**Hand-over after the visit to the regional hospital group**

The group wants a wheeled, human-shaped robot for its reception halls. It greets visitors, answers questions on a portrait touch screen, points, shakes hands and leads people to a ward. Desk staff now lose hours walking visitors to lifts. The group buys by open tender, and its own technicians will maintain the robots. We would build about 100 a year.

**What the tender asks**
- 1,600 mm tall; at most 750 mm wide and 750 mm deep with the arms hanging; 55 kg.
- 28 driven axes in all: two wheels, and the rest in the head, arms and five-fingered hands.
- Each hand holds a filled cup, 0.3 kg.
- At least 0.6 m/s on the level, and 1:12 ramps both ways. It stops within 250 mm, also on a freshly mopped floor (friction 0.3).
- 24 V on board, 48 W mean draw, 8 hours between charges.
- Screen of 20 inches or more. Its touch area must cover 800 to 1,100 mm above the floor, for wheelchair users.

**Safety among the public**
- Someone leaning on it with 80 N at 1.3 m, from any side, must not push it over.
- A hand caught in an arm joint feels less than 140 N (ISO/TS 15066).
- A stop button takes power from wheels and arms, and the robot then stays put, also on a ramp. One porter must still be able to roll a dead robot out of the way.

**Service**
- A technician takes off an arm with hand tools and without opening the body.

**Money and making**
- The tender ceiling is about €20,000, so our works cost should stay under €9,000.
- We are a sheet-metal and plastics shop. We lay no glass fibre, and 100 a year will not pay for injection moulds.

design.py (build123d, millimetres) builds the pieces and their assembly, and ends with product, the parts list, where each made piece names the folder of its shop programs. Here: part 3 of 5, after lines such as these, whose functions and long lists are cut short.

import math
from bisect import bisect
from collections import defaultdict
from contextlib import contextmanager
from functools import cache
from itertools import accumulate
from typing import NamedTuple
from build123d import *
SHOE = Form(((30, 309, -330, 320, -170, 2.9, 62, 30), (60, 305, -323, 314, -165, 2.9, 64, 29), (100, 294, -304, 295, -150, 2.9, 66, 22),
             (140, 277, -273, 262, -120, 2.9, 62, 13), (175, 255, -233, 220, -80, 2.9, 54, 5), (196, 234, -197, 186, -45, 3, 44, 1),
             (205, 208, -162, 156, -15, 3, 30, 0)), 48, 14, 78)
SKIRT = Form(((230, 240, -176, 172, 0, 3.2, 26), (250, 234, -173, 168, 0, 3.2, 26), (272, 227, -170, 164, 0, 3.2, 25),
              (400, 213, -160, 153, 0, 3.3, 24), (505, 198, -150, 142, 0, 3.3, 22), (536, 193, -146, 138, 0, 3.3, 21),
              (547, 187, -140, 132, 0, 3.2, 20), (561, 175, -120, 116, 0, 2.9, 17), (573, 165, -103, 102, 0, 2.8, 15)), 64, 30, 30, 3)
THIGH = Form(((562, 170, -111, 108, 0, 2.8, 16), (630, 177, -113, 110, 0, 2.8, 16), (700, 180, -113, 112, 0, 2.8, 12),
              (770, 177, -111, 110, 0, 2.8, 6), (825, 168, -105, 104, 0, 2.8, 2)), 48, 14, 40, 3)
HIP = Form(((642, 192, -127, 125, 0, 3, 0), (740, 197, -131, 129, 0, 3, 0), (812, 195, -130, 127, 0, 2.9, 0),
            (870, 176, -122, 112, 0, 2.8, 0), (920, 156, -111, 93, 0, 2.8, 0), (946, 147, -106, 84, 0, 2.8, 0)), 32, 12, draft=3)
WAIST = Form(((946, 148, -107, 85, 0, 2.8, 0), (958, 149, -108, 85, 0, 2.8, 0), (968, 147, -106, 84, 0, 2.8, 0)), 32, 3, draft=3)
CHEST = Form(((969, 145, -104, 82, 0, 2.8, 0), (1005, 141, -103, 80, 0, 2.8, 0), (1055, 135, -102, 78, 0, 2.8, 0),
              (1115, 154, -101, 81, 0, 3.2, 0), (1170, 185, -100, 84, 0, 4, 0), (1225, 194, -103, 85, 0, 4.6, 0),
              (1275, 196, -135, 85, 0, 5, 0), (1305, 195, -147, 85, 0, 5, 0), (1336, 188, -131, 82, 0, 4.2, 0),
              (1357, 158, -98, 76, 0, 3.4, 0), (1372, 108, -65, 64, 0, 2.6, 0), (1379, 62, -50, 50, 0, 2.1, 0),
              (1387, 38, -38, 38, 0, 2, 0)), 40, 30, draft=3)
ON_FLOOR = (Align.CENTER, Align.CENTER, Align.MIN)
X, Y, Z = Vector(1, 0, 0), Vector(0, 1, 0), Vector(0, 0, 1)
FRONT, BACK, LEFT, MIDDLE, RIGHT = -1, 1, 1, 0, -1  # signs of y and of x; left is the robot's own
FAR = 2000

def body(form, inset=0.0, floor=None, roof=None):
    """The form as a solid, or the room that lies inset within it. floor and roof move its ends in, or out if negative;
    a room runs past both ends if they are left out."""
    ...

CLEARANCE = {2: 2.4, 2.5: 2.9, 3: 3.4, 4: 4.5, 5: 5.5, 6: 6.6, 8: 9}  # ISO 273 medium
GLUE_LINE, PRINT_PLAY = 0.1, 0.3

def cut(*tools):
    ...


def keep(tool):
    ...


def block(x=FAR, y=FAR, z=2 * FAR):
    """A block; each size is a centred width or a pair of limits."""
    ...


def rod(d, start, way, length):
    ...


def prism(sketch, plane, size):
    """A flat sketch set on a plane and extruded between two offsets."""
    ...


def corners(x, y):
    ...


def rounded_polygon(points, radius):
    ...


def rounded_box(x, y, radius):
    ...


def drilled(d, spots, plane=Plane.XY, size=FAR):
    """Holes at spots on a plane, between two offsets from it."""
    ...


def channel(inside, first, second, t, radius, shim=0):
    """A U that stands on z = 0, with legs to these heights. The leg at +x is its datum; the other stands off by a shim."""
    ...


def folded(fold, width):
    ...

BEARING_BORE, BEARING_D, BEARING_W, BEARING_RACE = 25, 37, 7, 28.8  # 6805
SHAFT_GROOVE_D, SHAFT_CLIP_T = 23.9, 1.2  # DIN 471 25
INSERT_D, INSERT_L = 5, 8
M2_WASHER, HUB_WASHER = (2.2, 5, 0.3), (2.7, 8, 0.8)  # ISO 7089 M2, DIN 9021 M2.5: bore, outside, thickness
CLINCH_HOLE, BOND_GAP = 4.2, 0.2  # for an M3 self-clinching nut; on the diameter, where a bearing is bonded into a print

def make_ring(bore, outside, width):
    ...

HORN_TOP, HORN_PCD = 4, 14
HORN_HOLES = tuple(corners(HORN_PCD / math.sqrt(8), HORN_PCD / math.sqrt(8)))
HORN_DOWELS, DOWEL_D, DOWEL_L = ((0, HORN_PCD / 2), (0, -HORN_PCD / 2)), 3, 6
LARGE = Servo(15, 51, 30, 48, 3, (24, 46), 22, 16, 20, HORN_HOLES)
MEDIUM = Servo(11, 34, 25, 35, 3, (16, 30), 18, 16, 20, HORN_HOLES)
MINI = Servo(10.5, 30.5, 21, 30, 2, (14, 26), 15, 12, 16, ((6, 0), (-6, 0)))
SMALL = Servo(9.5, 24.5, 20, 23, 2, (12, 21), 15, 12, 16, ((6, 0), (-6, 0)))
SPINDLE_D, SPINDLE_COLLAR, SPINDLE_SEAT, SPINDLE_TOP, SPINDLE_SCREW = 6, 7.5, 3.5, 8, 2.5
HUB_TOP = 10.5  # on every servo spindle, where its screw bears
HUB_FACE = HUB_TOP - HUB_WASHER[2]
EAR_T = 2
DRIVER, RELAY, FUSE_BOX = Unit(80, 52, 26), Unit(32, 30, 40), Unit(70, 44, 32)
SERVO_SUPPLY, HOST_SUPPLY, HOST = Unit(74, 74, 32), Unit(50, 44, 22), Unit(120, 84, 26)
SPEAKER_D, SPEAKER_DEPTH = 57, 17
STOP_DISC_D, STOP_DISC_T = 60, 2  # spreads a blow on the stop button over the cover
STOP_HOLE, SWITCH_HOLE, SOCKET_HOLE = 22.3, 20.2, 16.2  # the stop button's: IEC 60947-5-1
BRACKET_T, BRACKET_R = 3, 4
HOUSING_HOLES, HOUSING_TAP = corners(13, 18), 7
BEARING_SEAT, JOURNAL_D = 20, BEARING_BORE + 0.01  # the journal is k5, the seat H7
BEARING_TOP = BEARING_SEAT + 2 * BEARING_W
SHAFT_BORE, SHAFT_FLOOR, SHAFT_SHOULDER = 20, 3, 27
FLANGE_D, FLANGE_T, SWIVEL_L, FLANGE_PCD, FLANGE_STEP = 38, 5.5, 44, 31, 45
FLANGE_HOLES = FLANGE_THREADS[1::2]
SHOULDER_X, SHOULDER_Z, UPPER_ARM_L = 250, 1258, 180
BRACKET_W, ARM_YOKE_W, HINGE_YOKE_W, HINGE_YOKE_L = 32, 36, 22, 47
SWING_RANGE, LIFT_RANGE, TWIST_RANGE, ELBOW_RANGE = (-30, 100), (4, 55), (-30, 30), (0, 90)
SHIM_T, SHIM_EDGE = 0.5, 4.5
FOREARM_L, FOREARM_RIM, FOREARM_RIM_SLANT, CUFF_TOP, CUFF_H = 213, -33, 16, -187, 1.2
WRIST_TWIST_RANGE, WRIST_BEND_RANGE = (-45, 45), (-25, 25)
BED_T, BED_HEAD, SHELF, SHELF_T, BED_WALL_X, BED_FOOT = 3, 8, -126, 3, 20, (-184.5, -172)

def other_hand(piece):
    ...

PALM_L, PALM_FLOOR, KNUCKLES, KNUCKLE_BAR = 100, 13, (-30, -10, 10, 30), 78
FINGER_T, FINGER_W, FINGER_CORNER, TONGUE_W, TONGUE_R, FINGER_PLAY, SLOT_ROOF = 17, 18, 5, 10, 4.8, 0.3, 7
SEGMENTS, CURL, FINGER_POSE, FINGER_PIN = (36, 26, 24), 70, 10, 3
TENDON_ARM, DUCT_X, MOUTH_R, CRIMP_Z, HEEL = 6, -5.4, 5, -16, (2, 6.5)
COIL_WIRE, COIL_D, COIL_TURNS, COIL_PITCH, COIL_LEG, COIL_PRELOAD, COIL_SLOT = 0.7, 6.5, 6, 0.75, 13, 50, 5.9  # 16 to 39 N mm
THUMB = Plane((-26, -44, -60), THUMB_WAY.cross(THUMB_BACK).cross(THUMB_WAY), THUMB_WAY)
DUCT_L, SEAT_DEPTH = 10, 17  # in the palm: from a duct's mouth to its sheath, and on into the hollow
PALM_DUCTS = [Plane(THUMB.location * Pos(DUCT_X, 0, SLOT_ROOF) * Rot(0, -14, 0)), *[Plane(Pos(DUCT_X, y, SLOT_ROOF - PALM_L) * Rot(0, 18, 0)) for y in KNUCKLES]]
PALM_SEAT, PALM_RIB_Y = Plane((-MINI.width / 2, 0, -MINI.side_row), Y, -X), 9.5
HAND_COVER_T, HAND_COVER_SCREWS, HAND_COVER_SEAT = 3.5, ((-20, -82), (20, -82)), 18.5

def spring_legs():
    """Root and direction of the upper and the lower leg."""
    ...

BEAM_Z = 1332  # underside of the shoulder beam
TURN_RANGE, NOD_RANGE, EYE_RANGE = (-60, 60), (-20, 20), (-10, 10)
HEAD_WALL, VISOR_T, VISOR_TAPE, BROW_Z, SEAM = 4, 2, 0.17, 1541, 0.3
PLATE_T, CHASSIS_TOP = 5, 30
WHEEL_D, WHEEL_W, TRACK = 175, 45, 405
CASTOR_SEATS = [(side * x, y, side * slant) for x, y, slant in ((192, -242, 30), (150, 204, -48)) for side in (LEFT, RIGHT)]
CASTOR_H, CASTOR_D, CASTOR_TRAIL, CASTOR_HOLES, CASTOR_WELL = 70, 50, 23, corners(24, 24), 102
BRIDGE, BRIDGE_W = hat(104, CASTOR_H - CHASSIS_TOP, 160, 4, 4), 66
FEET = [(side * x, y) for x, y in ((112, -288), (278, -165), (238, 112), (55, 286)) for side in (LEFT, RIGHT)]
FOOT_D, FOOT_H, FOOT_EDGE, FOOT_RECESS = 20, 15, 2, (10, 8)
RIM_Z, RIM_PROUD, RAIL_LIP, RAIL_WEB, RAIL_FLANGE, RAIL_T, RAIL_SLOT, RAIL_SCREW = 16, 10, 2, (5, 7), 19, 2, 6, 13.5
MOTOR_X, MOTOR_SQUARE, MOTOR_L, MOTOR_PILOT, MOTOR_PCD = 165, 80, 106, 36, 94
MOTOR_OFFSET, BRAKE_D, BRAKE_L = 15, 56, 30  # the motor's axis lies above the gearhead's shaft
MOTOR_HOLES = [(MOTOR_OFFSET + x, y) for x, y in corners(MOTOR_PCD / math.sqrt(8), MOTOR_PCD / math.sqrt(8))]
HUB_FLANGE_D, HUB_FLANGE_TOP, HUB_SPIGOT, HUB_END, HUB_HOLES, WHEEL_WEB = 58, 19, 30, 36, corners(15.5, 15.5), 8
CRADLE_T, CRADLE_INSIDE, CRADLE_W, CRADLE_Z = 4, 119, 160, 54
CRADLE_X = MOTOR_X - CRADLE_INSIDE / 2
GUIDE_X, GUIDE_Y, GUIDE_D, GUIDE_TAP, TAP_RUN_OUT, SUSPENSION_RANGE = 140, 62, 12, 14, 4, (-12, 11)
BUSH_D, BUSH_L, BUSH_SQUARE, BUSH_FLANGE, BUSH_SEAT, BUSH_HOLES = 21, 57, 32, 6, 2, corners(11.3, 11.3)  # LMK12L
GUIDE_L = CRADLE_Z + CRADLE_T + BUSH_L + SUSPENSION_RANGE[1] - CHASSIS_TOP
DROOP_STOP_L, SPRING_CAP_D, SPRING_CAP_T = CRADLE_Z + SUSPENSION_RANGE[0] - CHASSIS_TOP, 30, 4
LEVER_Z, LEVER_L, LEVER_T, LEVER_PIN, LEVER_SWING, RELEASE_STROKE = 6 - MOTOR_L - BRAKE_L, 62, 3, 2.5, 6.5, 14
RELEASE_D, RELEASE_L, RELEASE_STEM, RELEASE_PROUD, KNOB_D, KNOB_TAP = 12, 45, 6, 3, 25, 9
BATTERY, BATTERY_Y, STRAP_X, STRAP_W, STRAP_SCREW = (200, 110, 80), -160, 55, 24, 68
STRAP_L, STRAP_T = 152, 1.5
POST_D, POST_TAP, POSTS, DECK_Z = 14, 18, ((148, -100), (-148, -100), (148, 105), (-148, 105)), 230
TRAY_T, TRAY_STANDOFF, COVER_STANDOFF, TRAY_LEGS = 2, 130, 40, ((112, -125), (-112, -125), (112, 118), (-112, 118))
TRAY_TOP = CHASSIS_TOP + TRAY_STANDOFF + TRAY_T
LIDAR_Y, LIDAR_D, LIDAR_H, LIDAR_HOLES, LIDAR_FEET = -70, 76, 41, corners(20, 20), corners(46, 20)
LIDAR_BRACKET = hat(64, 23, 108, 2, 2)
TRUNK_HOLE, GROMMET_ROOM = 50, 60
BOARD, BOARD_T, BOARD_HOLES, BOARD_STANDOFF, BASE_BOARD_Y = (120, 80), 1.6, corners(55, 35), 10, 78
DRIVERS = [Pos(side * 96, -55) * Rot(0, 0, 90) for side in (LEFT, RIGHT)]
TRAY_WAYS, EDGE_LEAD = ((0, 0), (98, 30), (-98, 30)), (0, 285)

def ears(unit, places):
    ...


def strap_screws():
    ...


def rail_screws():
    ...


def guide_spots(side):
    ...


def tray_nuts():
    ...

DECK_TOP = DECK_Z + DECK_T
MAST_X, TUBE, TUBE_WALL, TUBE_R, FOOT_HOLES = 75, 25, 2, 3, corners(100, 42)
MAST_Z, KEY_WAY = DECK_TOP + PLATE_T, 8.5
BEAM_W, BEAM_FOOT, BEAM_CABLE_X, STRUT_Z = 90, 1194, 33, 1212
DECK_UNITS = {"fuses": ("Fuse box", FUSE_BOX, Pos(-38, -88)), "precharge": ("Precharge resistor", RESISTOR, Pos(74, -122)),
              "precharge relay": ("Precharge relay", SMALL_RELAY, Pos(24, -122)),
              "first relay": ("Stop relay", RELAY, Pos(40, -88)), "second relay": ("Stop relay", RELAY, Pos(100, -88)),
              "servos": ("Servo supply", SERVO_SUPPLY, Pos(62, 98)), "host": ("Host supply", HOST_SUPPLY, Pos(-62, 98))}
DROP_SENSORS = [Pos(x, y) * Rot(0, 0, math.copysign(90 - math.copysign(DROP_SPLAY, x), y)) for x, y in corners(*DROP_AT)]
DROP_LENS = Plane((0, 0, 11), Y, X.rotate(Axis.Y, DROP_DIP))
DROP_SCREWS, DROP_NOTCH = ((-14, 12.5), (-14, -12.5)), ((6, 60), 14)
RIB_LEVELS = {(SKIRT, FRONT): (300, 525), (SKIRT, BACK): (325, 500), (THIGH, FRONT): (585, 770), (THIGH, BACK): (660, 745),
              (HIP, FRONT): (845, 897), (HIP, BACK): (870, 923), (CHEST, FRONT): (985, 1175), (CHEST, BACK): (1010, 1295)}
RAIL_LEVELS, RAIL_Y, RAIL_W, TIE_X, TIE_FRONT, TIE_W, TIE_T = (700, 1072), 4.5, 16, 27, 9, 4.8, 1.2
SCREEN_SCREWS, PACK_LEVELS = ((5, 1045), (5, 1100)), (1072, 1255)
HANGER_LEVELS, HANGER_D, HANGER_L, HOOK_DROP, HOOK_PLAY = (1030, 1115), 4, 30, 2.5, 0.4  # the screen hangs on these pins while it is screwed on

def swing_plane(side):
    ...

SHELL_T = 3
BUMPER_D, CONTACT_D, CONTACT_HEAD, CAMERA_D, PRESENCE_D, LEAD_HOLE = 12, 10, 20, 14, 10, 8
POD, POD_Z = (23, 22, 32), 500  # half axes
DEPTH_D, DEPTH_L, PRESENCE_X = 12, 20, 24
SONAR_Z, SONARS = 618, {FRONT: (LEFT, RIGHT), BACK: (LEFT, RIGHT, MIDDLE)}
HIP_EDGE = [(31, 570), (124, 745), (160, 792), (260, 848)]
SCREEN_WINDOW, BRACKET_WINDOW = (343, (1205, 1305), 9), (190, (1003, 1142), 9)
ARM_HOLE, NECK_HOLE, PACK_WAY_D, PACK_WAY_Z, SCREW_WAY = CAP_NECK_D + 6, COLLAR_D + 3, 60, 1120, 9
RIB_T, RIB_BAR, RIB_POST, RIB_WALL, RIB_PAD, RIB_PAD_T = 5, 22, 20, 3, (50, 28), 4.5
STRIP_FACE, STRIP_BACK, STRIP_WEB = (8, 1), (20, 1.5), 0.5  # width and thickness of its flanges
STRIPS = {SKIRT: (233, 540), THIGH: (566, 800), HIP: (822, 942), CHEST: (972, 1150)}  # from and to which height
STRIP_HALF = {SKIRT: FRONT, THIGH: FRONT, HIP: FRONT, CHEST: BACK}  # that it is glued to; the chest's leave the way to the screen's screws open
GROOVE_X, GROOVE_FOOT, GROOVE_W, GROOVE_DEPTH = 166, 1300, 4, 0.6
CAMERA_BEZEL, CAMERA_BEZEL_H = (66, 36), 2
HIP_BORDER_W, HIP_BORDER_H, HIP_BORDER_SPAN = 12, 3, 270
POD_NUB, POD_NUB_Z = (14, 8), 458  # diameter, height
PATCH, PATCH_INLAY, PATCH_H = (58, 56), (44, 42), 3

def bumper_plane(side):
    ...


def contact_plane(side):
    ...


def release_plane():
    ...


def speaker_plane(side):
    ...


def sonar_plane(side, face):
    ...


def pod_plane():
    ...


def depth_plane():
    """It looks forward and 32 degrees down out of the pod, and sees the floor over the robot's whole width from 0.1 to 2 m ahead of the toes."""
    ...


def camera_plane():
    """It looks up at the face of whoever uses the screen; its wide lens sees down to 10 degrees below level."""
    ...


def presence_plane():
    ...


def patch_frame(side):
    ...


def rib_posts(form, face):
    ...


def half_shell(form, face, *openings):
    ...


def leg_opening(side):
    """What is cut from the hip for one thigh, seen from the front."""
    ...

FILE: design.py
def make_hip_border():
    """The raised edge of the flap."""
    with BuildSketch(mode=Mode.PRIVATE) as band:
        with Locations((0, HIP.rows[0][0] + 1)):
            Rectangle(2 * HIP.rows[1][1], 300, align=(Align.CENTER, Align.MIN))
        add([leg_opening(side) for side in (LEFT, RIGHT)], mode=Mode.SUBTRACT)
        offset(amount=-HIP_BORDER_W, mode=Mode.SUBTRACT)
    with BuildPart() as border:
        add(prism(band.sketch, Plane.XZ, (0, 200)))
        keep(block(HIP_BORDER_SPAN, z=(0, HIP_EDGE[-1][1])))
        keep(body(HIP, -HIP_BORDER_H))
        cut(body(HIP, -GLUE_LINE))
    return border.part


@cache
def seam_strip(form):
    (face, face_t), (back, back_t), heights = STRIP_FACE, STRIP_BACK, STRIPS[form]

    def layer(y, outer, inner):
        return (block((0, 300), y, heights) & body(form, outer)) - body(form, inner)

    with BuildPart() as strip:
        add(layer([STRIP_HALF[form] * y for y in (SEAM, SEAM - STRIP_WEB)], -face_t / 2, SHELL_T + back_t / 2))
        add(layer(face, -GLUE_LINE - face_t, -GLUE_LINE))
        add(layer(back, SHELL_T + GLUE_LINE, SHELL_T + GLUE_LINE + back_t))
    return strip.part


def limb_openings():
    return [rod(ARM_HOLE, (side * 160, 0, SHOULDER_Z), X * side, 60) for side in (LEFT, RIGHT)] + [rod(NECK_HOLE, (0, 0, 1360), Z, 40)]


def shoulder_grooves():
    """The lines that run from the screen's corners over the shoulders."""
    return [Pos(side * GROOVE_X) * block(GROOVE_W, 400, (GROOVE_FOOT, 1400)) - body(CHEST, GROOVE_DEPTH) for side in (LEFT, RIGHT)]


def make_chest_front():
    windows = [prism(rounded_box(*window), Plane.XZ, (45, 200)) for window in (SCREEN_WINDOW, BRACKET_WINDOW)]
    return half_shell(CHEST, FRONT, *limb_openings(), *shoulder_grooves(), *windows)


def make_chest_back():
    return half_shell(CHEST, BACK, *limb_openings(), *shoulder_grooves(), rod(PACK_WAY_D, (0, 0, PACK_WAY_Z), Y, 200))


def waist_band(face):
    with BuildPart() as band:
        add(body(WAIST, floor=GLUE_LINE))
        keep(block(y=(face * SEAM, face * FAR)))
        cut(body(WAIST, 5))
    return band.part


def make_waist_band_front():
    return waist_band(FRONT)


def make_waist_band_back():
    return waist_band(BACK)


def rib(form, face, level):
    """A bar across the mast, with two hollow posts whose pads are bonded into the shell. For this the ribs are screwed to a mast,
    and the two halves are closed round it in their seam strips"""
    z = RIB_LEVELS[form, face][level]
    posts, seat = [(side * MAST_X, z) for side in (LEFT, RIGHT)], Plane((0, face * TUBE / 2, 0), X * -face, Y * face)
    with BuildPart() as part:
        with BuildSketch(Plane((MAST_X, 0, z), X, seat.z_dir)):
            RectangleRounded(*RIB_PAD, 5)
        extrude(amount=200)
        cut(body(form, SHELL_T + RIB_PAD_T))
        add(rod(RIB_POST, (MAST_X, seat.origin.Y, z), seat.z_dir, 200))
        drilled(RIB_POST - 2 * RIB_WALL, posts, seat, (INSERT_L + 7 if face == FRONT else RIB_T, FAR))
        keep(body(form, SHELL_T + GLUE_LINE))
        mirror(about=Plane.YZ)
        with BuildSketch(seat), Locations((0, z)):
            SlotCenterToCenter(2 * MAST_X, RIB_BAR)
        extrude(amount=RIB_T)
        drilled(INSERT_D if face == FRONT else CLEARANCE[4], posts, seat, (0, INSERT_L + 8))
    return part.part


def make_skirt_front_lower_rib():
    return rib(SKIRT, FRONT, 0)


def make_skirt_front_upper_rib():
    return rib(SKIRT, FRONT, 1)


def make_skirt_back_lower_rib():
    return rib(SKIRT, BACK, 0)


def make_skirt_back_upper_rib():
    return rib(SKIRT, BACK, 1)


def make_thigh_front_lower_rib():
    return rib(THIGH, FRONT, 0)


def make_thigh_front_upper_rib():
    return rib(THIGH, FRONT, 1)


def make_thigh_back_lower_rib():
    return rib(THIGH, BACK, 0)


def make_thigh_back_upper_rib():
    return rib(THIGH, BACK, 1)


def make_hip_front_lower_rib():
    return rib(HIP, FRONT, 0)


def make_hip_front_upper_rib():
    return rib(HIP, FRONT, 1)


def make_hip_back_lower_rib():
    return rib(HIP, BACK, 0)


def make_hip_back_upper_rib():
    return rib(HIP, BACK, 1)


def make_chest_front_lower_rib():
    return rib(CHEST, FRONT, 0)


def make_chest_front_upper_rib():
    return rib(CHEST, FRONT, 1)


def make_chest_back_lower_rib():
    return rib(CHEST, BACK, 0)


def make_chest_back_upper_rib():
    return rib(CHEST, BACK, 1)


RING_Z, RING_R, RING_BORE, RING_TIP, RING_T = 1254, 72, 118, (22, 1178), 4
SPEAKER_SEAT = -11


@cache
def shoulder_ring(face):
    """Parted at the chest's seam, so that either shell comes off alone."""
    tip_r, tip_z = RING_TIP
    slope = math.asin((RING_R - tip_r) / (RING_Z - tip_z))
    upper, lower = [[(side * r * math.cos(slope), z - r * math.sin(slope)) for side in (1, -1)] for r, z in ((RING_R, RING_Z), RING_TIP)]
    with BuildPart() as ring:
        with BuildSketch(Plane.YZ.offset(130)):
            with BuildLine():
                ThreePointArc(upper[0], (0, RING_Z + RING_R), upper[1])
                ThreePointArc(lower[0], (0, tip_z - tip_r), lower[1])
                Line(upper[0], lower[0])
                Line(upper[1], lower[1])
            make_face()
            with Locations((0, RING_Z)):
                Circle(RING_BORE / 2, mode=Mode.SUBTRACT)
        extrude(amount=90)
        keep(block(y=(face * SEAM, face * FAR)))
        keep(body(CHEST, -RING_T))
        cut(body(CHEST, -GLUE_LINE))
    return ring.part


def make_left_shoulder_ring_front():
    return shoulder_ring(FRONT)


def make_left_shoulder_ring_back():
    return shoulder_ring(BACK)


def make_right_shoulder_ring_front():
    return other_hand(shoulder_ring(FRONT))


def make_right_shoulder_ring_back():
    return other_hand(shoulder_ring(BACK))


@cache
def make_left_speaker_ring():
    with BuildPart() as ring:
        add(speaker_plane(LEFT).location * Pos(0, 0, SPEAKER_SEAT - 3) * make_ring(SPEAKER_D - 4, SPEAKER_D + 8, 20))
        drilled(SPEAKER_D + 0.4, [(0, 0)], speaker_plane(LEFT), (-30, SPEAKER_SEAT))
        drilled(SPEAKER_D + 0.4, [(0, 0)], speaker_plane(LEFT), (SPEAKER_SEAT + 2, 10))
        keep(body(SKIRT, SHELL_T + GLUE_LINE))
    return ring.part


def make_right_speaker_ring():
    return other_hand(make_left_speaker_ring())

def make_sensor_pod():
    wide, deep, high = POD
    with BuildPart() as pod:
        with BuildSketch(pod_plane().offset(-5)):
            SlotOverall(2 * high, 2 * wide, rotation=90)
        extrude(amount=deep + 10)
        fillet(pod.faces().sort_by(Axis.Y)[0].edges(), wide - 5)
        with BuildSketch(pod_plane().offset(-5)):
            SlotCenterPoint((0, -high), (0, POD_NUB_Z - POD_Z), POD_NUB[0])
        extrude(amount=POD_NUB[1] + 7)
        cut(body(SKIRT, -GLUE_LINE))
        drilled(DEPTH_D, [(0, 0)], depth_plane(), (-45, 10))
    return pod.part


def make_camera_bezel():
    with BuildPart() as bezel:
        with BuildSketch(camera_plane()):
            SlotOverall(*CAMERA_BEZEL)
            Circle(CAMERA_D / 2, mode=Mode.SUBTRACT)
            with Locations((PRESENCE_X, 0)):
                Circle(PRESENCE_D / 2, mode=Mode.SUBTRACT)
        extrude(amount=10, both=True)
        keep(body(CHEST, -CAMERA_BEZEL_H))
        cut(body(CHEST, -GLUE_LINE))
    return bezel.part


@cache
def make_keypad_bezel():
    with BuildPart() as bezel:
        add(prism(rounded_box(*PATCH, 4), patch_frame(LEFT), (-16, PATCH_H)))
        cut(prism(rounded_box(PATCH_INLAY[0] + 0.4, PATCH_INLAY[1] + 0.4, 2), patch_frame(LEFT), (PATCH_H - 1, PATCH_H)))
        drilled(LEAD_HOLE, [(0, 0)], patch_frame(LEFT), 60)
        cut(body(CHEST, -GLUE_LINE))
    return bezel.part


def make_microphone_bezel():
    return other_hand(make_keypad_bezel())


def make_keypad():
    with BuildPart() as pad:
        extrude(rounded_box(*PATCH_INLAY, 2), 1)
        with GridLocations(13.5, 9.8, 3, 4):
            Box(11, 7.5, 2, align=ON_FLOOR)
    return pad.part


def make_microphone_array():
    with BuildPart() as array:
        extrude(rounded_box(*PATCH_INLAY, 2), 2)
        with Locations((0, 0, 2)), GridLocations(0, 5, 1, 7):
            Box(36, 2, 1.6, mode=Mode.SUBTRACT)
    return array.part


# ---------------------------------------------------------------- screen: its face is z = 0, and z points to the visitor

SCREEN_LEAN = 12
SCREEN = Plane((0, -183, 1035), X, (-Y).rotate(Axis.X, -SCREEN_LEAN))
HOUSING, HOUSING_CORNER, HOUSING_EDGE, TRAY_DRAFT = (338, 548, 40), 14, 6, 3
VIEW_AREA, VIEW_AREA_CORNER, DISPLAY, SCREEN_BACK_T = (283, 501), 4, (310, 526), 2
VESA_Y, VESA_HOLES = 45, corners(50, 50)  # VESA 100
SCREEN_MOUNT = Plane(SCREEN.from_local_coords((0, VESA_Y, -HOUSING[2])), -X, -SCREEN.z_dir)
SCREEN_SHIM = (20, 71, 1)  # its thickness is chosen to suit the mast as welded
SCREEN_BRACKET, SCREEN_BRACKET_W = channel(2 * MAST_X + TUBE, 162, 162, 3, 3, SCREEN_SHIM[2]), 122


def tray_body(size, corner, edge, inset=0.0):
    """A drafted tray with its closed face on z = 0, or the room inside it."""
    width, height, depth = size
    with BuildPart(mode=Mode.PRIVATE) as tray:
        with BuildSketch(Plane.XY.offset(-depth)):
            RectangleRounded(width - 2 * inset, height - 2 * inset, corner - inset)
        extrude(amount=depth - inset, taper=TRAY_DRAFT)
        fillet(tray.edges().group_by(Axis.Z)[-1], edge - inset)
    return tray.part


def make_screen_housing():
    with BuildPart() as housing:
        add(tray_body(HOUSING, HOUSING_CORNER, HOUSING_EDGE))
        cut(tray_body(HOUSING, HOUSING_CORNER, HOUSING_EDGE, SHELL_T))
        cut(prism(rounded_box(*VIEW_AREA, VIEW_AREA_CORNER), Plane.XY, 20))
    return housing.part


def make_display():
    back = SCREEN_BACK_T - HOUSING[2]
    with BuildPart() as display:
        add(prism(rounded_box(*DISPLAY, 4), Plane.XY, (back, -SHELL_T)))
        add(prism(rounded_box(VIEW_AREA[0] - 1, VIEW_AREA[1] - 1, 4), Plane.XY, (-SHELL_T, -1)))
        drilled(4, [(x, VESA_Y + y) for x, y in VESA_HOLES], size=(back, back + 9))
        cut(block(24, (VESA_Y - 7, VESA_Y + 7), (back, back + 8)))  # sockets
    return display.part


def make_screen_back():
    with BuildPart() as back:
        extrude(rounded_box(HOUSING[0] - 7.5, HOUSING[1] - 7.5, HOUSING_CORNER - 3), SCREEN_BACK_T)
        drilled(CLEARANCE[4], [(x, VESA_Y + y) for x, y in VESA_HOLES])
        drilled(GROMMET_ROOM, [(0, VESA_Y)])
        with BuildSketch(), Locations((0, -200)), GridLocations(24, 0, 11, 1):  # vents
            SlotOverall(60, 5, rotation=90)
        extrude(amount=SCREEN_BACK_T, mode=Mode.SUBTRACT)
    return back.part


def make_screen_bracket():
    """Each leg ends in two hooks for the mast's pins"""
    def on_leg(*points):
        return [tuple(SCREEN_MOUNT.to_local_coords(Vector(0, y, z)))[1:] for y, z in points]

    half, slot, (low, high) = SCREEN_BRACKET_W / 2, (HANGER_D + HOOK_PLAY) / 2, HANGER_LEVELS
    with BuildPart() as bracket:
        folded(SCREEN_BRACKET, 2 * SCREEN_BRACKET_W)
        keep(prism(rounded_polygon([(-half, -20), (half, -20), (half, 30), *on_leg((15, high + 12), (15, low - 14)), (-half, 30)], 6), Plane.YZ, FAR))
        for z in HANGER_LEVELS:
            seat, way_in = z + HANGER_D / 2, z - HOOK_DROP
            hook = on_leg((-slot, way_in - slot), (10, way_in - slot), (20, way_in - slot - 3), (20, way_in + slot + 3), (10, way_in + slot),
                          (slot, way_in + slot), (slot, seat), (-slot, seat))
            cut(prism(rounded_polygon(hook[::-1], 1), Plane.YZ, FAR))
        drilled(CLEARANCE[5] + HOOK_PLAY, on_leg(*SCREEN_SCREWS), Plane.YZ)
        drilled(GROMMET_ROOM, on_leg((-62, (low + high) / 2)), Plane.YZ)  # for lightness
        drilled(CLEARANCE[4], VESA_HOLES)
        drilled(TRUNK_HOLE, [(0, 0)])
    return bracket.part


def make_screen_shim():
    with BuildPart() as shim:
        extrude(rounded_box(*SCREEN_SHIM[:2], 2), SCREEN_SHIM[2])
        drilled(CLEARANCE[6], [(0, z - sum(HANGER_LEVELS) / 2) for _, z in SCREEN_SCREWS])
    return shim.part



PACK_STANDOFF, PACK_PLATE_T, PACK_ROOM, PACK_CORNER, PACK_EDGE = 75, 2, 70, 22, 10
PACK_SIZE = (292, 372, PACK_ROOM + SHELL_T - SEAM)
PACK = Plane((0, TUBE / 2 + PACK_STANDOFF + PACK_PLATE_T, 1137), -X, Y)  # the plate's rear face
PACK_SCREWS = [(side * MAST_X, z - PACK.origin.Z) for z in PACK_LEVELS for side in (1, -1)]
PACK_GROMMET = PACK_WAY_D + 4
PACK_WAY, HOST_AT, BODY_BOARD_AT = (0, PACK_WAY_Z - PACK.origin.Z), (0, 62), (0, -115)
BODY_BOARD, BODY_BOARD_HOLES = (160, 80), [*corners(75, 35), (0, 35), (0, -35)]
STOP_AT, SWITCH_AT, SOCKET_AT = (0, 138), (100, -140), (-100, -140)
PACK_VENTS, PACK_VENT = [(0, y) for y in (-110, -95, -80, 45, 60, 75)], (110, 6)


def pack_nuts():
    return ears(HOST, [Pos(*HOST_AT)]) + [(x, BODY_BOARD_AT[1] + y) for x, y in BODY_BOARD_HOLES]


def make_pack_plate():
    with BuildPart() as plate:
        extrude(rounded_box(*PACK_SIZE[:2], PACK_CORNER), PACK_PLATE_T)
        drilled(CLEARANCE[4], PACK_SCREWS)
        drilled(PACK_GROMMET, [PACK_WAY])
        drilled(CLINCH_HOLE, pack_nuts())
    return plate.part


def make_pack_cover():
    with BuildPart() as cover:
        add(tray_body(PACK_SIZE, PACK_CORNER, PACK_EDGE))
        cut(tray_body(PACK_SIZE, PACK_CORNER, PACK_EDGE, SHELL_T))
        for d, spots in ((CLEARANCE[4], PACK_SCREWS), (STOP_HOLE, [STOP_AT]), (SWITCH_HOLE, [SWITCH_AT]), (SOCKET_HOLE, [SOCKET_AT])):
            drilled(d, spots)
        with BuildSketch(), Locations(*PACK_VENTS):
            SlotOverall(*PACK_VENT)
        extrude(amount=-SHELL_T, mode=Mode.SUBTRACT)
    return cover.part


def bare_board(size, holes):
    with BuildPart() as board:
        Box(*size, BOARD_T, align=ON_FLOOR)
        drilled(3.2, holes)
    return board.part


def make_base_board():
    return bare_board(BOARD, BOARD_HOLES)


def make_body_board():
    return bare_board(BODY_BOARD, BODY_BOARD_HOLES)


# ---------------------------------------------------------------- where each copy stands, and in which order it goes in

LIFT_POSE, ELBOW_POSE, BEND_POSE = 7, 15, -6
WRIST_POSE = {LEFT: -12, RIGHT: -8}
SIDES = {LEFT: "left", RIGHT: "right"}
FINGERS = ("thumb", "index", "middle", "ring", "little")
# Rated and stall torque of the servos, N m
TORQUE = {LARGE: (7, 14.7), MEDIUM: (2, 4.9), MINI: (0.9, 2.4), SMALL: (0.4, 1)}
# Set in the servos: under 140 N on a hand at the screen, in the armpit or in the crook of the arm
SWING_LIMIT, LIFT_LIMIT, ELBOW_LIMIT = 7.5, 7.5, 5

PLACES, BODIES, FRAMES = defaultdict(list), defaultdict(list), {}
ORDER, JOINS, JOINTS, STOPS, COUPLES, DRIVES, SPRINGS, TOOLS, CABLES, FASTENERS = [[]], [], [], [], [], [], [], [], [], {}
WORLD = Location()


def at(frame, point, up=Z, across=None):
    """A place in a frame, with its z along up and its x along across."""
    return frame * Plane(origin=Vector(point), x_dir=across, z_dir=up).location


def way(frame, direction=Z):
    return [round(v, 5) for v in (frame * Pos(Vector(direction))).position - frame.position]


def point(frame, *local):
    return [round(v, 3) for v in (frame * Pos(*local)).position]


def copy(piece, place, link="base"):
    PLACES[piece].append(place)
    BODIES[link].append(name := f"{piece}-{len(PLACES[piece])}")
    return name


def step(names, source=None, travel=None, **words):
    ORDER[-1].append({"put": names, **({"from": list(source), "travel": travel} if source is not None else {}), **words})


def put(piece, place, link="base", source=Z, travel=30, **joins):
    """One copy, coming from source in its own frame; joins name what it is joined to, and how."""
    name = copy(piece, place, link)
    step([name], source and way(place, source), travel)
    JOINS.extend([name, other, how] for how, others in joins.items() for other in ([others] if isinstance(others, str) else others))
    return name


@contextmanager
def group(name, source, travel, **words):
    """What is built on the bench and goes in as one."""
    ORDER.append([])
    yield
    steps = ORDER.pop()
    ORDER[-1].append({"group": name, "steps": steps})
    step(["@" + name], source, travel, **words)


def screws(kind, d, length, frame, spots, link="base", height=0, past=1):
    """Screws that go down the frame's z at the given spots."""
    size = f"{d}x{length}" if kind == "Tapping" else f"M{d}x{length}"
    piece = f"{kind} screw {size}"
    FASTENERS[piece] = {"bought": {"Cap": "ISO4762 ", "Button": "ISO7380 ", "Tapping": "TAPPING "}[kind] + size}
    step([copy(piece, frame * Pos(x, y, height), link) for x, y in spots], way(frame), length + past)


def several(piece, frame, spots, height=0, travel=12, link="base"):
    step(names := [copy(piece, frame * Pos(x, y, height), link) for x, y in spots], way(frame), travel)
    return names


def under(frame, depth=0):
    """The frame turned over about its x, depth below its origin."""
    return frame * Pos(0, 0, -depth) * Rot(180, 0, 0)


def flipped(spots):
    return [(x, -y) for x, y in spots]


def hinge(name, on, moves, frame, axis=Z, limits=None, pose=0, **words):
    ends = {"range": [round(limit - pose, 2) for limit in limits]} if limits else {}
    JOINTS.append({"name": name, "type": "hinge", "on": on, "moves": moves, "at": point(frame), "axis": way(frame, axis), **ends, **words})


def slide(name, moves, frame, limits, **words):
    JOINTS.append({"name": name, "type": "slide", "on": "base", "moves": moves, "at": point(frame), "axis": way(frame), "range": list(limits), **words})


def drive(joint, parts, servo, speed, gain=1, peak=None):
    rated, stall = (round(torque * gain, 2) for torque in TORQUE[servo])
    DRIVES.append({"joint": joint, "by": parts, "rated": min(rated, peak or stall), "peak": peak or stall, "speed": speed})


def fit_servo(servo, output, frame, case_link, output_link, source, travel=12, turn=0):
    size = {LARGE: "Large", MEDIUM: "Medium", MINI: "Mini", SMALL: "Small"}[servo]
    parts = [copy(f"{size} servo case", frame, case_link), copy(f"{size} servo {output}", frame * Rot(0, 0, turn), output_link)]
    step(parts, source and way(frame, source), travel)
    return parts


def screw_to_print(servo, seat, link):
    spots = [(k * servo.side_pitch / 2, 0) for k in (1, -1)]
    several("Washer M2", seat, spots, BED_T, link=link)
    screws("Cap", 2, 8, seat, spots, link, BED_T + M2_WASHER[2])


def fit_hub(piece, frame, link):
    """On a small servo's spline, under its washer and screw."""
    hub = put(piece, frame, link, Z, 12)
    put("Washer M2.5", frame * Pos(0, 0, HUB_FACE), link, Z, 12)
    screws("Cap", SPINDLE_SCREW, 8, frame, [(0, 0)], link, HUB_TOP)
    return hub


def fit_unit(piece, unit, place, length=8):
    put(piece, place)
    screws("Cap", 3, length, place, unit.ears, height=EAR_T)


def fit_bearing(place, inner_link, outer_link, source, travel):
    rings = [copy("Bearing inner ring", place, inner_link), copy("Bearing outer ring", place, outer_link)]
    step(rings, way(place, source), travel)
    return rings


def fit_swivel(joint, servo, frame, on, moves, limits, speed, axis=Z, peak=None):
    """The shaft is clocked so that its port faces the housing's window near the middle of the range."""
    FRAMES[joint], turn = frame, -axis.Z * FLANGE_STEP * round(sum(limits) / 2 / FLANGE_STEP)
    parts, clocked = fit_servo(servo, "horn", frame, on, moves, -Z, 4.4, turn), frame * Rot(0, 0, turn)
    screws("Cap", 3, 8, frame, servo.face_holes, on, BRACKET_T)
    with group(f"{joint} swivel", way(frame), 30):
        housing = put("Swivel housing", frame, on, None)
        bearings = [fit_bearing(frame * Pos(0, 0, BEARING_SEAT + k * BEARING_W), moves, on, Z, 20) for k in (0, 1)]
        put("Bore circlip", frame * Pos(0, 0, BEARING_TOP), on, Z, 6, snap=housing)
        shaft = put("Swivel shaft", clocked, moves, Z, 40, press=[inner for inner, _ in bearings])
        put("Shaft circlip", frame * Pos(0, 0, BEARING_SEAT - SHAFT_CLIP_T), moves, -Z, 20, snap=shaft)
        horn_dowels("Horn dowel", clocked, moves, shaft, -Z)
    screws("Cap", 3, 6, clocked, HORN_HOLES, moves, HORN_TOP + SHAFT_FLOOR)
    screws("Cap", 3, 8, under(frame), HOUSING_HOLES, on, past=2 * servo.depth)
    hinge(joint, on, moves, frame, axis, limits)
    drive(joint, parts, servo, speed, peak=peak)


def fit_bracket(joint, piece, servo, reach, flange, link, moves, turn):
    """A bracket on a swivel's flange, and the servo of the next axis in it."""
    put("Bracket bush", flange * Pos(0, 0, BRACKET_T), link, travel=8, press=put(piece, flange, link))
    screws("Cap", 3, 8, flange, FLANGE_HOLES, link, BRACKET_T)
    FRAMES[joint] = frame = at(flange, (servo.depth / 2, 0, reach), X, Z)
    parts = fit_servo(servo, "horn and idler", frame, link, moves, X, servo.tail, turn)
    screws("Button", 3, 8, frame, servo.face_holes, link, BRACKET_T)
    put(f"{piece} shim", under(frame, servo.depth), link, Y, BRACKET_W + 1)
    screws("Button", 3, 8, under(frame, servo.depth), servo.face_holes, link, SHIM_T + BRACKET_T)
    return parts


def horn_dowels(piece, frame, link, seat, source=Z):
    for x, y in HORN_DOWELS:
        put(piece, frame * Pos(x, y, HORN_TOP - DOWEL_L / 2), link, source, DOWEL_L + 1, press=seat)


def fix_yoke(servo, frame, link, seat):
    horn_dowels("Yoke dowel", frame, link, seat)
    screws("Cap", 3, 6, frame, HORN_HOLES, link, HORN_TOP + BRACKET_T)
    put("Yoke shim", idler := under(frame, servo.depth + HORN_TOP), link, X, HINGE_YOKE_W)
    screws("Cap", 3, 6, idler, HORN_HOLES, link, SHIM_T + BRACKET_T)


def fit_wheel(side):
    name, cradle_link, wheel_link, lever_link = SIDES[side], *(f"{SIDES[side]} {link}" for link in ("cradle", "wheel", "brake lever"))
    FRAMES[wheel_link] = motor = at(WORLD, (side * MOTOR_X, 0, WHEEL_D / 2), X * side, Z)
    FRAMES[lever_link] = lever = at(motor, (MOTOR_OFFSET, 0, LEVER_Z), Z, X * -side)
    guides, floor, top = guide_spots(side), CRADLE_Z + CRADLE_T, CHASSIS_TOP + GUIDE_L
    several("Guide post", WORLD, guides, CHASSIS_TOP)
    screws("Button", 6, 16, under(WORLD, PLATE_T - CHASSIS_TOP), guides)
    sleeves = several("Droop stop", WORLD, guides, CHASSIS_TOP, GUIDE_L + 1)
    with group(cradle_link, Z, GUIDE_L):
        cradle = put("Motor cradle", at(WORLD, (side * CRADLE_X, 0, CRADLE_Z), Z, X * side), cradle_link, None)
        parts = [copy("Gearmotor", motor, cradle_link), copy("Gearmotor shaft", motor, wheel_link)]
        step([*parts, copy("Brake lever", lever, lever_link)], path=[way(motor, Z * -5), way(motor, X * 100)])
        screws("Button", 5, 12, motor, MOTOR_HOLES, cradle_link, CRADLE_T)
    bushes = several("Guide bush", WORLD, guides, floor, GUIDE_L, cradle_link)  # each finds its place on its post before it is screwed down
    screws("Cap", 4, 6, WORLD, [(x + u, y + v) for x, y in guides for u, v in BUSH_HOLES], cradle_link, floor + BUSH_SEAT)
    springs = several("Wheel spring", WORLD, guides, floor + BUSH_FLANGE, GUIDE_L)
    caps = several("Spring cap", WORLD, guides, top)
    screws("Button", 6, 16, WORLD, guides, height=top + SPRING_CAP_T)
    put("Wheel key", motor, wheel_link, X, 8)
    put("Wheel hub", motor, wheel_link)
    put("Hub washer", motor * Pos(0, 0, HUB_END), wheel_link)
    screws("Button", 5, 12, motor, [(0, 0)], wheel_link, HUB_END + 2)
    step([copy("Drive wheel", motor, wheel_link)], path=[way(motor, Z * 26), way(motor, X * 140)])
    screws("Button", 5, 16, motor, HUB_HOLES, wheel_link, HUB_FLANGE_TOP + WHEEL_WEB)
    slide(f"{name} suspension", cradle_link, Pos(*guides[0], floor), SUSPENSION_RANGE, holds_by="load")
    STOPS.extend({"joint": f"{name} suspension", "at": end, "between": pair}
                 for end, pair in zip(SUSPENSION_RANGE, ([cradle, sleeves[0]], [bushes[0], caps[0]])))
    SPRINGS.extend({"copy": spring, "from": ["base", [x, y, top]], "to": [cradle_link, [x, y, floor + BUSH_FLANGE]]} for spring, (x, y) in zip(springs, guides))
    hinge(lever_link, cradle_link, lever_link, lever, -X, (0, LEVER_SWING))
    COUPLES.append({"follows": lever_link, "drive": "brake release", "ratio": LEVER_SWING / RELEASE_STROKE, "cable": True})
    hinge(wheel_link, cradle_link, wheel_link, motor, Z * side)
    # 0.191 N m x 30 x 0.86, and 0.7 m/s. The brake holds 6 N m at the wheel; a 1:12 ramp asks 2.
    DRIVES.append({"joint": wheel_link, "by": parts, "rated": 4.9, "peak": 9.8, "speed": 460, "brake": True})


def build_chassis():
    top, bottom = Pos(0, 0, CHASSIS_TOP), under(Pos(0, 0, CHASSIS_TOP), PLATE_T)
    chassis = put("Chassis", Pos(0, 0, CHASSIS_TOP - PLATE_T), source=None)
    for x, y, slant in CASTOR_SEATS:
        put("Castor bridge", top * Pos(x, y) * Rot(0, 0, slant), weld=chassis)  # MIG fillets
    put("Cable bush", top * Pos(*EDGE_LEAD), press=chassis)
    for k, (x, y, slant) in enumerate(CASTOR_SEATS, 1):
        seat, fork = Pos(x, y, CASTOR_H) * Rot(0, 0, slant), at(WORLD, (x, y, CASTOR_H), Z, -Y)
        axle = at(fork, (-CASTOR_TRAIL, 0, CASTOR_D / 2 - CASTOR_H), -Y)
        with group(f"castor {k}", -Z, 70):
            step([copy("Castor plate", seat), copy("Castor fork", fork, f"castor fork {k}"), copy("Castor wheel", axle, f"castor wheel {k}")])
            for spot in CASTOR_HOLES:  # the fork swings aside for each
                screws("Button", 6, 14, under(seat, 2), [spot])
        several("Lock nut M6", seat, CASTOR_HOLES, BRIDGE.t)
        hinge(f"castor swivel {k}", "base", f"castor fork {k}", seat)
        hinge(f"castor wheel {k}", f"castor fork {k}", f"castor wheel {k}", axle)
    for side in SIDES:
        fit_wheel(side)
    put("Battery tray", top * Pos(0, BATTERY_Y))
    put("Battery", top * Pos(0, BATTERY_Y, STRAP_T))
    for side in SIDES:
        put("Battery strap", top * Pos(side * STRAP_X, BATTERY_Y, STRAP_T) * Rot(0, 0, 90), travel=90)
    screws("Button", 4, 8, top, strap_screws(), height=2 * STRAP_T)
    several("Deck post", top, POSTS)
    screws("Button", 8, 20, bottom, flipped(POSTS))
    several("Tray standoff", top, TRAY_LEGS)
    screws("Button", 4, 12, bottom, flipped(TRAY_LEGS))
    tray = Pos(0, 0, TRAY_TOP)
    fit_sheet("Tray", tray, TRAY_T, tray_nuts(), "Tray grommet", TRAY_WAYS)
    several("Cover standoff", tray, TRAY_LEGS)
    for place in DRIVERS:
        fit_unit("Motor driver", DRIVER, tray * place, 6)
    fit_board("Base board", tray * Pos(0, BASE_BOARD_Y), BOARD_HOLES)
    foot = tray * Pos(0, LIDAR_Y)
    with group("lidar", Z, 60):
        put("Lidar bracket", foot, source=None)
        seat = foot * Pos(0, 0, LIDAR_BRACKET.path[2][1] + LIDAR_BRACKET.t / 2)
        put("Lidar", seat)
        screws("Cap", 3, 6, under(seat, LIDAR_BRACKET.t), LIDAR_HOLES)
    screws("Cap", 3, 6, foot, LIDAR_FEET, height=LIDAR_BRACKET.t)
    step([copy("Rim rail", WORLD), copy("Rubber rim", WORLD)], -Z, 35)
    screws("Button", 4, 6, bottom, flipped(rail_screws()), height=RAIL_T)
    several("Anti tip foot", bottom, flipped(FEET))
    screws("Button", 5, 12, bottom, flipped(FEET), height=FOOT_H - FOOT_RECESS[1])


def build_shoes():
    """The halves slide on under the deck, and either comes off alone for the battery, the wheels or the base board.
    A short key reaches its two screws through the lidar gap, a straight driver through the deck."""
    with group("toes", -Y, 350):
        cover = put("Shoe cover front", WORLD, source=None)
        put("Hem band front", WORLD, glue=cover)
        for side, name in SIDES.items():
            plane, beneath = bumper_plane(side), cover
            for piece in ("bezel", "cushion", "pad"):
                beneath = put(f"{name.title()} toe {piece}", WORLD, source=plane.z_dir, glue=beneath)
            put("Bumper switch", plane.location, source=-Z, glue=cover)  # slid up to the pad, then bonded
    with group("heel", Y, 280):
        cover = put("Shoe cover back", WORLD, source=None)
        put("Hem band back", WORLD, glue=cover)
        for side in SIDES:
            put("Charge contact", contact_plane(side).location, glue=cover)
        put("Dock receiver", contact_plane(MIDDLE).location, glue=cover)
        fit_brake_release(cover)
    screws("Button", 4, 10, WORLD, TRAY_LEGS, height=SHOE.rows[-1][0])


def fit_brake_release(cover):
    """Pulled and given a quarter turn, the knob lifts both brakes without power, and the robot rolls away under about 25 N."""
    frame, link = release_plane().location, "release knob"
    parts = [copy("Release housing", frame), copy("Release plunger", frame, link)]
    step(parts, way(frame, -Z), 25)
    JOINS.append([parts[0], cover, "glue"])
    put("Release knob", frame * Pos(0, 0, RELEASE_PROUD + 1), link)
    slide("brake release", link, frame, (0, RELEASE_STROKE), holds_by=parts)
    STOPS.extend({"joint": "brake release", "at": end, "between": parts} for end in (0, RELEASE_STROKE))


def fit_sheet(piece, face, t, nuts, grommet, ways):
    """A sheet under a face, with its self-clinching nuts and grommets."""
    with group(piece.lower(), way(face), 30):
        sheet = put(piece, face * Pos(0, 0, -t), source=None)
        JOINS.extend([nut, sheet, "press"] for nut in several("Clinch nut M3", under(face, t), flipped(nuts)))
        JOINS.extend([ring, sheet, "snap"] for ring in several(grommet, face, ways))


def fit_board(piece, frame, holes):
    several("Board standoff", frame, holes)
    put(piece, frame * Pos(0, 0, BOARD_STANDOFF))
    screws("Cap", 3, 6, frame, holes, height=BOARD_STANDOFF + BOARD_T)


def build_frame():
    put("Deck", Pos(0, 0, DECK_Z))
    screws("Button", 8, 20, WORLD, POSTS, height=DECK_TOP)
    deck = Pos(0, 0, DECK_TOP)
    for piece, unit, place in DECK_UNITS.values():
        fit_unit(piece, unit, deck * place)
    for place in DROP_SENSORS:
        holder = put("Drop sensor holder", deck * place)
        screws("Cap", 3, 8, deck * place, DROP_SCREWS, height=BRACKET_T)
        put("Drop sensor", deck * place * DROP_LENS.location, source=-Z, glue=holder)
    with group("mast", Z, 60):  # MIG welded in a jig
        foot = put("Mast foot", Pos(0, 0, DECK_TOP), source=None)
        tubes = [put("Mast tube", Pos(side * MAST_X, 0, MAST_Z), weld=foot) for side in SIDES]
        struts = [put("Shoulder strut", at(WORLD, (side * (MAST_X + TUBE / 2), 0, STRUT_Z), X * side, Y * side), weld=tube) for side, tube in zip(SIDES, tubes)]
        beam = put("Shoulder beam", WORLD, travel=150, weld=tubes + struts)
        put("Cable bush", Pos(BEAM_CABLE_X, 0, BEAM_Z + BRACKET_T), press=beam)
        put("Mast grommet", Pos(0, 0, MAST_Z), snap=foot)
        for z in RAIL_LEVELS:
            rail = put("Cable rail", at(WORLD, (0, RAIL_Y, z), Y, X), weld=tubes)
            step([tie := copy("Cable tie", Pos(0, 0, z))], in_place="tied")
            JOINS.append([tie, rail, "tie"])
        rear_levels = [*PACK_LEVELS, *[z for (_, face), pair in RIB_LEVELS.items() if face == BACK for z in pair]]
        for side, tube in zip(SIDES, tubes):
            for z in rear_levels:
                put("Rivet nut M4", at(WORLD, (side * MAST_X, TUBE / 2, z), Y), travel=12, crimp=tube)
            for y, z in SCREEN_SCREWS:
                put("Rivet nut M5", at(WORLD, (side * (MAST_X + TUBE / 2), y, z), X * side), travel=12, crimp=tube)
            for z in HANGER_LEVELS:
                put("Hanger pin", at(WORLD, (side * (MAST_X - TUBE / 2), 0, z), X * side), press=tube)
    screws("Button", 6, 12, WORLD, FOOT_HOLES, height=MAST_Z)
    for side, name in SIDES.items():
        fit_swivel(f"{name} shoulder swing", LARGE, swing_plane(side).location, "base", f"{name} shoulder", SWING_RANGE, 45, Z * -side,
                   SWING_LIMIT)
    fit_swivel("head turn", MEDIUM, Pos(0, 0, BEAM_Z), "base", "neck", TURN_RANGE, 60)


@contextmanager
def hung_shell(name, form, face):
    """A body shell with its ribs, and whatever else is glued to it on the bench."""
    piece = f"{name} {'front' if face == FRONT else 'back'}"
    posts, rear = rib_posts(form, face), at(WORLD, (0, TUBE / 2, 0), Y, -X)
    with group(piece.lower(), Y * face, 220):
        shell = put(piece, WORLD, source=None)
        for level, pair in (("lower", posts[:2]), ("upper", posts[2:])):
            bar = put(f"{piece} {level} rib", WORLD, source=Y * -face, travel=180, glue=shell)
            if face == FRONT:
                JOINS.extend([insert, bar, "press"] for insert in several("Insert M4", rear, pair, -TUBE))
        if face == STRIP_HALF[form]:
            for word in SIDES.values():
                put(f"{name} {word} seam strip", WORLD, source=Y * -face, travel=15, glue=shell)
        yield shell
    if face == FRONT:
        screws("Cap", 4, 10, rear, posts, height=TUBE_WALL - TUBE, past=TUBE)
    else:
        screws("Button", 4, 10, rear, posts, height=RIB_T)


def build_body():
    for face in (FRONT, BACK):
        with hung_shell("Skirt", SKIRT, face) as shell:
            if face == FRONT:
                for side, name in SIDES.items():
                    ring = put(f"{name.title()} speaker ring", WORLD, source=Y, glue=shell)
                    put("Speaker", speaker_plane(side).location * Pos(0, 0, SPEAKER_SEAT), source=-Z, glue=ring)
                pod = put("Sensor pod", WORLD, source=-Y, glue=shell)
                put("Depth camera", depth_plane().location, glue=pod)
        with hung_shell("Thigh", THIGH, face) as shell:
            for side in SONARS[face]:
                put("Sonar", sonar_plane(side, face).location, source=-Z, travel=10, glue=shell)
        with hung_shell("Hip", HIP, face) as shell:
            put("Waist band front" if face == FRONT else "Waist band back", WORLD, glue=shell)
            if face == FRONT:
                put("Hip border", WORLD, source=-Y, glue=shell)
        with hung_shell("Chest", CHEST, face) as shell:
            for side, name in SIDES.items():
                put(f"{name.title()} shoulder ring {'front' if face == FRONT else 'back'}", WORLD, source=X * side, travel=50, glue=shell)
            if face == FRONT:
                put("Camera", camera_plane().location, glue=shell)
                put("Presence sensor", presence_plane().location, glue=shell)
                put("Camera bezel", WORLD, source=camera_plane().z_dir, glue=shell)
                for side, piece, unit in ((LEFT, "Keypad bezel", "Keypad"), (RIGHT, "Microphone bezel", "Microphone array")):
                    put(unit, patch_frame(side).location * Pos(0, 0, PATCH_H - 1), glue=put(piece, WORLD, glue=shell))
        if face == FRONT:
            fit_screen()
    fit_back_box()


def fit_screen():
    with group("screen", None, None, path=[list(Z * HOOK_DROP), list(Y * -180)]):
        housing = put("Screen housing", SCREEN.location, source=None)
        put("Touch display", SCREEN.location, source=-Z, travel=50, glue=housing)  # foam tape
        put("Screen back", SCREEN.location * Pos(0, 0, -HOUSING[2]), source=-Z)
        put("Screen grommet", SCREEN_MOUNT.location * Pos(0, 0, SCREEN_BRACKET.t), snap=put("Screen bracket", SCREEN_MOUNT.location))
        screws("Button", 4, 12, SCREEN_MOUNT.location, VESA_HOLES, height=SCREEN_BRACKET.t)
    for side, shim in ((RIGHT, 0), (LEFT, SCREEN_SHIM[2])):
        flank = at(WORLD, (side * (MAST_X + TUBE / 2), 0, 0), X * side, Y * side)
        if shim:
            put("Screen shim", flank * Pos(SCREEN_SCREWS[0][0], sum(HANGER_LEVELS) / 2), source=X)
        screws("Button", 5, 12, flank, [(side * y, z) for y, z in SCREEN_SCREWS], height=shim + SCREEN_BRACKET.t)


def fit_back_box():
    plate, lid = PACK.location, PACK.location * Pos(0, 0, PACK_ROOM + SHELL_T)
    several("Pack standoff", plate, PACK_SCREWS, -PACK_PLATE_T - PACK_STANDOFF, 90)
    fit_sheet("Pack plate", plate, PACK_PLATE_T, pack_nuts(), "Pack grommet", [PACK_WAY])
    several("Lid standoff", plate, PACK_SCREWS)
    fit_unit("Host computer", HOST, plate * Pos(*HOST_AT), 6)
    fit_board("Body board", plate * Pos(*BODY_BOARD_AT), BODY_BOARD_HOLES)
    with group("back cover", Y, 90):
        put("Pack cover", lid, source=None)
        put("Stop disc", lid * Pos(*STOP_AT))
        for piece, spot, seat, nut in (("Stop button", STOP_AT, STOP_DISC_T, 22), ("Power switch", SWITCH_AT, 0, 20), ("Charge socket", SOCKET_AT, 0, 16)):
            put(piece, lid * Pos(*spot, seat), travel=50)
            put(f"Panel nut M{nut}", lid * Pos(*spot, -SHELL_T), source=-Z, travel=50)
    screws("Button", 4, 10, lid, PACK_SCREWS)

def wire_stroke(curl):
    """What the closing wire, which runs straight across the gap of a joint, is pulled to curl it."""
    reach, half = math.hypot(TENDON_ARM, SLOT_ROOF), math.atan2(SLOT_ROOF, TENDON_ARM)
    return 2 * (SLOT_ROOF - reach * math.sin(half - math.radians(curl) / 2))


def fit_finger(name, palm, frame, pieces):
    """Hinges the segments of one finger, and puts them together from the tip upward; returns their joints."""
    links, frames, joints = [palm], [], []
    for k, index in enumerate(pieces, 1):
        joints.append(name + ("", " middle joint", " tip joint")[index])
        links.append(f"{name} {k}")
        frames.append(frame)
        hinge(joints[-1], *links[-2:], frame, Y, (0, CURL), FINGER_POSE)
        FRAMES[links[k]] = frame * Rot(0, FINGER_POSE, 0)
        frame = FRAMES[links[k]] * Pos(0, 0, -SEGMENTS[index])
    for k, index in reversed(list(enumerate(pieces))):
        above, link = links[k:k + 2]
        segment = put(("Finger root", "Finger middle", "Finger tip")[index], FRAMES[link], link, None if link == links[-1] else Z, 25)
        if link != links[-1]:
            put("Finger pin", at(frames[k + 1], (0, -FINGER_W / 2, 0), Y), link, Z, 20, press=segment)
        upper, lower = (point(frames[k], *(root + along * COIL_LEG)) for root, along in spring_legs())
        spring = put("Finger spring", frames[k], link, Z.rotate(Axis.Y, FINGER_POSE), 22)
        SPRINGS.append({"copy": spring, "from": [above, upper], "to": [link, lower]})
    return joints


def build_hand(side, wrist):
    name, link = SIDES[side], f"{SIDES[side]} hand"
    axis = wrist * Pos(0, 0, -FOREARM_L)
    FRAMES[link] = hand = axis * Rot(0, side * BEND_POSE, 0)

    def handed(plane):
        return at(hand, *[(side * v.X, v.Y, v.Z) for v in (plane.origin, plane.z_dir, plane.x_dir)])

    palm = put(f"{name.title()} palm", hand, link, None)
    for mouth in PALM_DUCTS:
        seat = handed(mouth.offset(DUCT_L))
        way_in = [(seat * Pos(0, 0, z)).position for z in (0, SEAT_DEPTH)] + [(hand * Pos(side * x, 0, -54)).position for x in (-12, 45)]
        step([ferrule := copy("Sheath ferrule", seat, link)], path=[list(b - a) for a, b in zip(way_in, way_in[1:])])
        JOINS.append([ferrule, palm, "glue"])
    FRAMES[f"{name} wrist bend"] = frame = at(hand, (0, MINI.depth / 2, 0), Y, Z)
    parts = fit_servo(MINI, "horn and idler", frame, link, f"{name} wrist", X, 50, -side * BEND_POSE)
    screw_to_print(MINI, handed(PALM_SEAT), link)
    fingers = []
    for finger, y in zip(FINGERS, (None, *KNUCKLES)):
        root = handed(THUMB if y is None else Plane((0, y, -PALM_L)))
        with group(f"{name} {finger}", way(root, -Z), 25):
            fingers.append(fit_finger(f"{name} {finger}", link, root, (0, 2) if y is None else (0, 1, 2)))
        FRAMES[f"{name} {finger}"] = root
    put("Finger pin", at(handed(THUMB), (0, side * FINGER_W / 2, 0), Y * -side), link, Z, 20, press=palm)
    for k in (-1, 1):
        put("Knuckle pin", at(hand, (0, 2 * k, -PALM_L), Y * k), link, Z, 40, press=palm)
    hinge(f"{name} wrist bend", f"{name} wrist", link, axis, Y * side, WRIST_BEND_RANGE, BEND_POSE)
    drive(f"{name} wrist bend", parts, MINI, 90)
    put(f"{name.title()} hand cover", hand, link, X * side)
    screws("Tapping", 2.2, 9.5, at(hand, (side * HAND_COVER_SEAT, 0, 0), X * side, Y * side), HAND_COVER_SCREWS, link)
    TOOLS.append({"on": palm, "at": point(hand, -side * 25, 0, -75), "payload_kg": 0.3})
    return fingers
